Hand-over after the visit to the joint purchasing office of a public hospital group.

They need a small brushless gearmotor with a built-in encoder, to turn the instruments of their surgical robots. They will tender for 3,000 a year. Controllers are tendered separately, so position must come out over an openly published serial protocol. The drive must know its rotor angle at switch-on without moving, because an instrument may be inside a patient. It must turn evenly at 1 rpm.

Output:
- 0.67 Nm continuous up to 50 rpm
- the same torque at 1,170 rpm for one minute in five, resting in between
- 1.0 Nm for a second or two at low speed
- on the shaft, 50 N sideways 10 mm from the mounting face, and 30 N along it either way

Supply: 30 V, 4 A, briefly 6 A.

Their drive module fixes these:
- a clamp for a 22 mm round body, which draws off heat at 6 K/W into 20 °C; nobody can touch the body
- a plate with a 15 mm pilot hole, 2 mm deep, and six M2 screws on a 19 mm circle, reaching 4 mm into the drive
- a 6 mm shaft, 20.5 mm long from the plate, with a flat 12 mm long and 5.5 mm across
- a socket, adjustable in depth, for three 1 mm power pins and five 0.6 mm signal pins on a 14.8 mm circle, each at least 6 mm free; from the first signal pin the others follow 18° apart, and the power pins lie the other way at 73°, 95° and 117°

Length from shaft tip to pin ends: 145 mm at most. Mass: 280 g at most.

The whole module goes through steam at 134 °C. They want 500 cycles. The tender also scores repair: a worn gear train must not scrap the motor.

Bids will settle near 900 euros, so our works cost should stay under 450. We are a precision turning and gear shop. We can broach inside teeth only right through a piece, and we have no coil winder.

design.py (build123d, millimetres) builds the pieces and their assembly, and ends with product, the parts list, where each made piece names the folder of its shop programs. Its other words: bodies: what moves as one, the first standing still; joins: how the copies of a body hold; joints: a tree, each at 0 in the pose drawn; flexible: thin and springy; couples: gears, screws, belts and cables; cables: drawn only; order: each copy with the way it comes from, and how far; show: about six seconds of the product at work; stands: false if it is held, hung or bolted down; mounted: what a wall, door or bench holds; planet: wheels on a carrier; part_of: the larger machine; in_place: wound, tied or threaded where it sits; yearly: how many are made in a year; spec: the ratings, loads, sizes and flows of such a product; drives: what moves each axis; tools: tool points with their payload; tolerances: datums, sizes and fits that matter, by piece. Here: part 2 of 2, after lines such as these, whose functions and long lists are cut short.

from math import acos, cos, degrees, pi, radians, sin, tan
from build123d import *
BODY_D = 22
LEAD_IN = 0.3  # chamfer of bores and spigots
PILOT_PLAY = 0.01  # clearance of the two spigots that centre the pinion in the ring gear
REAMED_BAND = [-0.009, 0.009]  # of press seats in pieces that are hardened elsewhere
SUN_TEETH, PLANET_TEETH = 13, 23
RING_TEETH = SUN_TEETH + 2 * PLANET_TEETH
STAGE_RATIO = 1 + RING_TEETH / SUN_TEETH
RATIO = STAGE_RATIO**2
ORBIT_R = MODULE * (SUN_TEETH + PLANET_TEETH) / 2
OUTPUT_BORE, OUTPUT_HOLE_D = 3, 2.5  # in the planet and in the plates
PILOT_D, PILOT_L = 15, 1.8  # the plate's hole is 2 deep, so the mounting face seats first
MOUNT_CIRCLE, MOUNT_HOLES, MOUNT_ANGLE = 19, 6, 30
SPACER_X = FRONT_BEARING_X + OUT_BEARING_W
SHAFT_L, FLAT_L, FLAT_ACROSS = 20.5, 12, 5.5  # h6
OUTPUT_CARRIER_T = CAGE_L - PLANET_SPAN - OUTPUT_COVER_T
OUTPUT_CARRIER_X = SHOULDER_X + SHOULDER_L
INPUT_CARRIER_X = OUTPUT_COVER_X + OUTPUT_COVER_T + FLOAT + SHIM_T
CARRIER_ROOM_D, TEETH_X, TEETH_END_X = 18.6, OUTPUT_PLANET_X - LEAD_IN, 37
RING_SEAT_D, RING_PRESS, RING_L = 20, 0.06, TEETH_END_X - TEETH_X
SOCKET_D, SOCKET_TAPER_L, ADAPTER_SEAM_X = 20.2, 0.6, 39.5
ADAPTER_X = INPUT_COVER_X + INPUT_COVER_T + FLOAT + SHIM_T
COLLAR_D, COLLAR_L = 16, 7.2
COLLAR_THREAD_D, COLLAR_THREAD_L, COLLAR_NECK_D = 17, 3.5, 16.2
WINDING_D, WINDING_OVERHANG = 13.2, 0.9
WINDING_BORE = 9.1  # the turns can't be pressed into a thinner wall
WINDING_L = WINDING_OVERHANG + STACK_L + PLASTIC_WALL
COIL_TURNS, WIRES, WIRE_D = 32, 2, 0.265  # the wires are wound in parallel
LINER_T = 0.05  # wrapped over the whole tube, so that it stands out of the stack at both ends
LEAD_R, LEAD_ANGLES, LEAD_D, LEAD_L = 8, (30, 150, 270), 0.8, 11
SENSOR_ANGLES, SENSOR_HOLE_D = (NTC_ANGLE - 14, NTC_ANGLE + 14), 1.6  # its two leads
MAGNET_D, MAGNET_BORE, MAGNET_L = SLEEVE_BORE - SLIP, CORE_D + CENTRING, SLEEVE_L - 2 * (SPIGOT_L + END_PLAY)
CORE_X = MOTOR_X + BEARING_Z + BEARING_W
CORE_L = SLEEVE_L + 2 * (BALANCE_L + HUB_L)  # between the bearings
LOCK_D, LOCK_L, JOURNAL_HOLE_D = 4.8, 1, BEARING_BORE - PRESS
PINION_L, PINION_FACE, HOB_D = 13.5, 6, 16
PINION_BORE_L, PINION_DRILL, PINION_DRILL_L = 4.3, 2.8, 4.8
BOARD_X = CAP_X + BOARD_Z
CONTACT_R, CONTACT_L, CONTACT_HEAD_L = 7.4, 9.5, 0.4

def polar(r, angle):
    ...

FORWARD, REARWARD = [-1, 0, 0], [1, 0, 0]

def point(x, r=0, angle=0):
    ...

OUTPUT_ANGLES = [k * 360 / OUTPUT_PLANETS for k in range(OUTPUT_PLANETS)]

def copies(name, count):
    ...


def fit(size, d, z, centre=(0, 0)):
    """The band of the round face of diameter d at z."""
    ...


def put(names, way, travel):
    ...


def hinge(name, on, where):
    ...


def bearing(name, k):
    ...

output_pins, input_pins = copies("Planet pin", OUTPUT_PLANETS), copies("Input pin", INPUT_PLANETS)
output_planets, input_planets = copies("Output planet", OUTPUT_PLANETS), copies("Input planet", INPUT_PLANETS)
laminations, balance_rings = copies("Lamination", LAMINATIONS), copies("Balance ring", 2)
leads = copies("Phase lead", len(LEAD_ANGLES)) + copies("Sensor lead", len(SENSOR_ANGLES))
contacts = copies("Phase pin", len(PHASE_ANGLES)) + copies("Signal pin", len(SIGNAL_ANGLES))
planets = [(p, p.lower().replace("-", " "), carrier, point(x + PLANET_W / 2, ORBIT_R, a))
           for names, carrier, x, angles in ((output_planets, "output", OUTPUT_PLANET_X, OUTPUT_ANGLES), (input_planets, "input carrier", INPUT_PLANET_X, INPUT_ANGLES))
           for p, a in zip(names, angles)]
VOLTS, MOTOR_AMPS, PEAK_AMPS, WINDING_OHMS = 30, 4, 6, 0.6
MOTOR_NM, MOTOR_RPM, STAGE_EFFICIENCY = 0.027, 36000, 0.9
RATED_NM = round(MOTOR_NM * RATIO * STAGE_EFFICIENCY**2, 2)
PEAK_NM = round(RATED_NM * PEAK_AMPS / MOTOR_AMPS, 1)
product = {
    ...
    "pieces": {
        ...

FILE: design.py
        "Seal spring": {"bought": "spring-loaded PTFE rotary shaft seal 6 x 9.5 x 2.8", "material": "stainless spring steel 301", "finish": "stainless steel", "grams": 0.03},
        "O-ring": {"bought": "ORING 10x1", "material": "rubber FKM", "finish": "black rubber"},  # 55 Shore A, PTFE-coated
        "Shaft snap ring": {"bought": "flat-wire snap ring for a 6 mm shaft, 0.7 x 0.5", "material": "stainless spring steel 301", "finish": "stainless steel", "flexible": True, "grams": 0.05},
        "Bore snap ring": {"bought": "flat-wire snap ring for a 15 mm bore, 1 x 0.7", "material": "stainless spring steel 301", "finish": "stainless steel", "flexible": True, "grams": 0.24},
        "Output wave washer": {"bought": "wave washer 13 x 14.8 x 0.25, 12 N at 0.8 mm", "material": "stainless spring steel 301", "finish": "stainless steel", "flexible": True, "grams": 0.08},
        "Rotor wave washer": {"bought": "wave washer 8 x 9.8 x 0.12, 4.2 N at 0.7 mm", "material": "stainless spring steel 301", "finish": "stainless steel", "flexible": True, "grams": 0.03},
        "Rotor shim": {"bought": "bearing shim washer 8 x 9.8 x 0.2, hardened stainless", "material": "stainless spring steel 301", "finish": "stainless steel", "grams": 0.04},
        "Sun shim": {"bought": "shim washer DIN 988 5 x 10 x 0.2, hardened stainless", "material": "stainless spring steel 301", "finish": "stainless steel", "grams": 0.09},
        "Rim shim": {"bought": "shim washer DIN 988 14 x 20 x 0.2, hardened stainless", "material": "stainless spring steel 301", "finish": "stainless steel", "grams": 0.25},
        "Winding": {"bought": f"self-supporting three-phase slotless motor stator winding {WINDING_D} x {WINDING_BORE} x 42, 2 x {COIL_TURNS} turns of {WIRES} x {WIRE_D} a phase, {VOLTS} V {MOTOR_AMPS} A, {WINDING_OHMS} ohm, 155 C", "material": "copper", "finish": "copper", "grams": 18},
        "Liner": {"bought": f"self-adhesive polyimide insulating tape {LINER_T} x {WINDING_L:.0f}", "material": "polyimide", "finish": "#b8741a plastic", "grams": 0.12},
        "Thermistor": {"bought": "NTC thermistor 10 kilohm, 0402, 150 C", "material": "ceramic", "finish": "black plastic", "grams": 0.001},
        "Lead sleeve": {"bought": "PTFE insulating sleeving 0.9 x 1.5, cut to 4.5", "material": "PTFE", "finish": "white plastic", "grams": 0.01},
        "Sensor sleeve": {"bought": "PTFE insulating sleeving 0.9 x 1.5, cut to 6.5", "material": "PTFE", "finish": "white plastic", "grams": 0.015},
        "Rotor magnet": {"bought": f"neodymium rotor ring magnet N42UH {MAGNET_D:g} x {MAGNET_BORE:g} x {MAGNET_L:g}, ground inside and outside, two poles, diametric, 180 C", "material": "neodymium", "finish": "grey steel", "grams": 9.4},
        "Target magnet": {"bought": "SmCo disc magnet 4 x 1.5, diametric", "material": "samarium cobalt", "finish": "grey steel", "grams": 0.16},
        "Encoder chip": {"bought": "Hall angle encoder chip iC-MH8, QFN-28 5 x 5, 5 V, absolute, 4096 steps, BiSS and SSI", "material": "epoxy", "finish": "black plastic", "grams": 0.07},
    },
    "bodies": {
        "housing": ["Output flange-1"],
        "output": ["Output shaft-1", *copies("Output bearing inner", 2), "Bearing spacer-1", "Shaft snap ring-1", *output_pins, "Output cover-1"],
        "input carrier": ["Input carrier-1", "Sun-1", "Sun shim-1", *input_pins, "Input cover-1"],
        "rotor": ["Rotor shaft-1", *balance_rings, "Rotor magnet-1", "Magnet sleeve-1", *copies("Rotor bearing inner", 2), "Shaft collar-1", "Pinion-1", "Magnet holder-1", "Target magnet-1"],
        **{body: [copy] for copy, body, _, _ in planets},
    },
    "joins": [
        # Pulsed laser welds, 0.5 deep, without filler: three seams all round, and three short ones on the cover, between the leads
        ["Output flange-1", "Ring housing-1", "weld"],
        ["Motor adapter-1", "Ring housing-1", "weld"],
        ["Rear flange-1", "Motor housing-1", "weld"],
        ["Spring cover-1", "Rear flange-1", "weld"],
        # Lap seams all round, 0.25 deep, which shut the magnet in
        *[["Magnet sleeve-1", p, "weld"] for p in balance_rings],
        # Pressed to its shoulder; at its loosest the fit bears three times the peak torque at 134 C
        ["Ring gear-1", "Ring housing-1", "press"],
        # Pressed in past its barb
        ["Shaft seal-1", "Output flange-1", "press"],
        # Bonded under their preload, against creeping round; the flange's shoulder and the snap ring carry the thrust
        *[[ring_copy, "Ring housing-1", "glue"] for ring_copy in copies("Output bearing outer", 2)],
        # Carriers and rotor; the bearings' inner rings are only lightly tight, and are also held at both faces
        *[[ring_copy, "Output shaft-1", "press"] for ring_copy in copies("Output bearing inner", 2)],
        *[[p, plate, "press"] for p in output_pins for plate in ("Output shaft-1", "Output cover-1")],
        *[[p, plate, "press"] for p in input_pins for plate in ("Input carrier-1", "Input cover-1")],
        ["Sun-1", "Input carrier-1", "press"],
        *[[p, "Rotor shaft-1", "press"] for p in (*balance_rings, *copies("Rotor bearing inner", 2), "Shaft collar-1", "Pinion-1", "Magnet holder-1")],
        # Silicone adhesive for 200 C in the shaft's waist: it follows the 0.02 by which each end of the magnet moves when hot.
        # The sleeve is not bonded, and grows freely over the magnet
        ["Rotor magnet-1", "Rotor shaft-1", "glue"],
        # Heat-cured epoxy for 180 C, which also seals the rims of cap and board; a heat-conducting grade beds the thermistor.
        # The laminations are baked together by their bonding varnish
        ["Thermistor-1", "Winding-1", "glue"],
        ["Target magnet-1", "Magnet holder-1", "glue"],
        *[[a, b, "glue"] for a, b in zip(laminations, laminations[1:])],
        *[[p, "Motor housing-1", "glue"] for p in ("Front end ring-1", *laminations, "Rear end ring-1")],
        *[["Liner-1", p, "glue"] for p in ("Winding-1", *laminations)],
        ["Winding-1", "Rear end ring-1", "glue"],
        ["Encoder board-1", "Encoder cap-1", "glue"],
        ["Encoder cap-1", "Rear flange-1", "glue"],
        # Lead-free solder
        *[[p, "Winding board-1", "solder"] for p in ("Winding-1", "Thermistor-1")],
        *[[p, board, "solder"] for p in leads for board in ("Winding board-1", "Encoder board-1")],
        *[[p, "Encoder board-1", "solder"] for p in ("Encoder chip-1", *contacts)],
    ],
    "joints": [
        hinge("output", "housing", point(SPACER_X)),
        hinge("input carrier", "housing", point(INPUT_CARRIER_X)),
        hinge("rotor", "housing", point(CORE_X + CORE_L / 2)),
        *[hinge(body, carrier, where) for _, body, carrier, where in planets],
    ],
    "couples": [
        *[{"follows": body, "drive": carrier, "ratio": -RING_TEETH / PLANET_TEETH, "between": [copy, "Ring gear-1"], "planet": True} for copy, body, carrier, _ in planets],
        {"follows": "input carrier", "drive": "output", "ratio": STAGE_RATIO, "between": ["Sun-1", output_planets[0]], "planet": True},
        {"follows": "rotor", "drive": "input carrier", "ratio": STAGE_RATIO, "between": ["Pinion-1", input_planets[0]], "planet": True},
    ],
    # In any mounting the controller reads the thermistor, and cuts the current back at 120 C, which also spares the encoder chip
    "drives": [{"joint": "output", "by": ["Winding-1", "Rotor magnet-1"], "rated": RATED_NM, "peak": PEAK_NM, "speed": round(MOTOR_RPM / RATIO * 6), "brake": False}],
    "tools": [{"on": "Output shaft-1", "at": point(-SHAFT_L / 2), "payload_kg": 5}],  # the shaft's radial load, 50 N
    "tolerances": {
        "Output flange": {"features": [fit("h7", PILOT_D, -PILOT_L / 2)]},
        "Ring housing": {"features": [fit("H7", RING_SEAT_D, TEETH_X + RING_L / 2), fit("H7", SOCKET_D, ADAPTER_X)]},
        "Motor adapter": {"features": [fit("h7", SOCKET_D - PILOT_PLAY, 2 * LEAD_IN), fit("H7", COLLAR_D, ADAPTER_SEAM_X - ADAPTER_X)]},
        "Motor housing": {"features": [fit("h7", COLLAR_D - PILOT_PLAY, -(COLLAR_L + COLLAR_THREAD_L) / 2)]},
        # These holes lie outside the hardened zones, and stay as reamed
        "Pinion": {"features": [fit(REAMED_BAND, JOURNAL_HOLE_D, PINION_L - PINION_BORE_L / 2)]},
        "Output shaft": {"features": [fit(REAMED_BAND, OUTPUT_HOLE_D, OUTPUT_CARRIER_X + OUTPUT_CARRIER_T / 2, polar(ORBIT_R, a)) for a in OUTPUT_ANGLES]},
    },
    "order": [
        {"group": "stack", "steps": [{"put": laminations[:1]}, *[put(p, REARWARD, 2) for p in laminations[1:]]]},
        {"group": "wound tube", "steps": [{"put": ["Winding-1"]}, {"put": ["Liner-1"], "in_place": "wound"}, put("Rear end ring-1", FORWARD, 48)]},
        {"group": "lead board", "steps": [{"put": ["Winding board-1"]}, put("Thermistor-1", FORWARD, 3), put(leads, REARWARD, 4)]},
        # The magnet goes in unmagnetised, and each ring stops on a shoulder of the shaft, clear of magnet and sleeve.
        # After welding, the rotor is spun on its journals and balanced in two planes to G2.5 (0.006 g mm a plane),
        # by a flat ground on each ring where the machine finds it heavy; then it is washed and magnetised
        {"group": "balanced rotor", "steps": [
            {"put": ["Rotor shaft-1"]},
            put("Balance ring-1", FORWARD, 16),
            put("Rotor magnet-1", REARWARD, 48),
            put("Magnet sleeve-1", REARWARD, 48),
            put("Balance ring-2", REARWARD, 14),
        ]},
        {"group": "rotor", "steps": [
            {"put": ["@balanced rotor"]},
            put(bearing("Rotor", 1), FORWARD, 12),
            put("Shaft collar-1", FORWARD, 8),
            put("Pinion-1", FORWARD, 8),
        ]},
        {"group": "encoder board", "steps": [{"put": ["Encoder board-1"]}, put("Encoder chip-1", FORWARD, 4), put(contacts, FORWARD, 12)]},
        {"group": "encoder", "steps": [{"put": ["Encoder cap-1"]}, put("@encoder board", REARWARD, 6)]},
        {"group": "motor", "steps": [
            {"put": ["Motor housing-1"]},
            put("O-ring-1", FORWARD, 10),
            put("Front end ring-1", REARWARD, 52),
            put("@stack", REARWARD, 50),
            # Bonded on a mandrel that is centred in the front bearing's seat and the housing's mouth, and is then drawn out to the rear
            put("@wound tube", REARWARD, 52),
            put("@lead board", REARWARD, 8),
            put("Rear flange-1", REARWARD, 14),
            put("O-ring-2", REARWARD, 10),
            put("@rotor", FORWARD, 62),
            # 0.5 N m, with thread locker, by a pin spanner over the pinion
            put("Bearing nut-1", FORWARD, 18),
            # Rear bearing and magnet holder are pressed on with the pinion's tip on an anvil, so that no ball is loaded
            put(bearing("Rotor", 2), REARWARD, 14),
            # Picked to the outer ring's depth under the flange's face, which is gauged under the preload
            put("Rotor shim-1", REARWARD, 10),
            # The soft, coated O-ring keeps the outer ring from creeping round, and drags about 1 N against the washer's 4.2 N
            put("Rotor wave washer-1", REARWARD, 10),
            put("Spring cover-1", REARWARD, 10),
            put(copies("Lead sleeve", len(LEAD_ANGLES)) + copies("Sensor sleeve", len(SENSOR_ANGLES)), REARWARD, 12),
            put("Magnet holder-1", REARWARD, 10),
            put("Target magnet-1", REARWARD, 8),
            put("@encoder", REARWARD, 8),
        ]},
        {"group": "output stage", "steps": [
            {"put": ["Output shaft-1"]},
            put(output_pins, REARWARD, 6),
            # Pins and teeth of both stages are greased; each cover stops on the pins' shoulders, which leaves the planets their end play
            put(output_planets, REARWARD, 9),
            put("Output cover-1", REARWARD, 4),
            put(bearing("Output", 2), FORWARD, 40),
            put("Bearing spacer-1", FORWARD, 36),
        ]},
        {"group": "input stage", "steps": [
            {"put": ["Input carrier-1"]},
            put("Sun-1", FORWARD, 5),
            put(input_pins, REARWARD, 5),
            put(input_planets, REARWARD, 9),
            put("Input cover-1", REARWARD, 4),
            put("Sun shim-1", FORWARD, 9),
        ]},
        {"group": "seal", "steps": [{"put": ["Shaft seal-1", "Seal spring-1"]}]},
        {"group": "nose", "steps": [{"put": ["Output flange-1"]}, put("@seal", REARWARD, 10)]},
        {"put": ["Ring housing-1"]},
        put("Ring gear-1", REARWARD, 22),
        # Through a tapered sleeve into the empty bore, where it is seen to seat; the front bearing stops on it
        put("Bore snap ring-1", FORWARD, 6),
        put(bearing("Output", 1), FORWARD, 6),
        # The bore centres the washer
        put("Output wave washer-1", REARWARD, 30),
        # With the front inner ring on a tube anvil, until the spacer stops on it: the washer sees only its working stroke
        put("@output stage", REARWARD, 62),
        put("Shaft snap ring-1", FORWARD, 28),
        # A thin sleeve leads the seal over the flat. The front bearing, which stands 1.7 out of the housing, is the flange's pilot
        # and centres seal and mounting face on the shaft; the seam is tacked at three places and then welded
        put("@nose", FORWARD, 30),
        put("@input stage", REARWARD, 22),
        put("Rim shim-1", REARWARD, 4),
        put("Motor adapter-1", REARWARD, 4),
        # Screwed home against its shoulder with 3 N m and a locker that seals the thread, while the pinion is turned into mesh
        put("@motor", REARWARD, 20),
    ],
    # Supply, all from the controller, which also cuts the torque on a stop:
    #   30 V, 4 A (6 A peak): three phase pins - tracks on the encoder board - phase leads - winding board - three phases in delta.
    #   5 V, 20 mA: signal pins 5 V and ground - encoder chip, which gives the rotor's absolute angle on the pins clock and data,
    #   so that the controller commutates from switch-on, without moving the shaft.
    #   Winding temperature: 5 V - 2k2 on the encoder board - temperature pin and sensor lead - thermistor - sensor lead - ground.
    # The pins are the connector; there is no brake and no loose wire.
    "cables": [],
    "show": [{"move": {"output": 270}, "seconds": 2}, {"move": {"output": -90}, "seconds": 2}, {"move": {"output": 360}, "seconds": 2}],
    "stands": False,
    "mounted": ["Output flange-1"],
    "part_of": "surgical robot or hand tool",
    "spec": {
        "size": [SHAFT_L + BOARD_X + CONTACT_L, BODY_D, BODY_D],
        "grams": 235,
        "volts": VOLTS,
        "watts": round(VOLTS * MOTOR_AMPS),
        "mates": [["Output flange-1", f"PCD {MOUNT_CIRCLE}"]],
        "loads": [
            {"joint": "output", "newton_metres": PEAK_NM},
            {"on": "Output shaft-1", "newtons": 50, "way": [0, 0, -1], "at": point(-SHAFT_L / 2)},
            {"on": "Output shaft-1", "newtons": 30, "way": REARWARD, "at": point(-SHAFT_L)},
        ],
    },
}
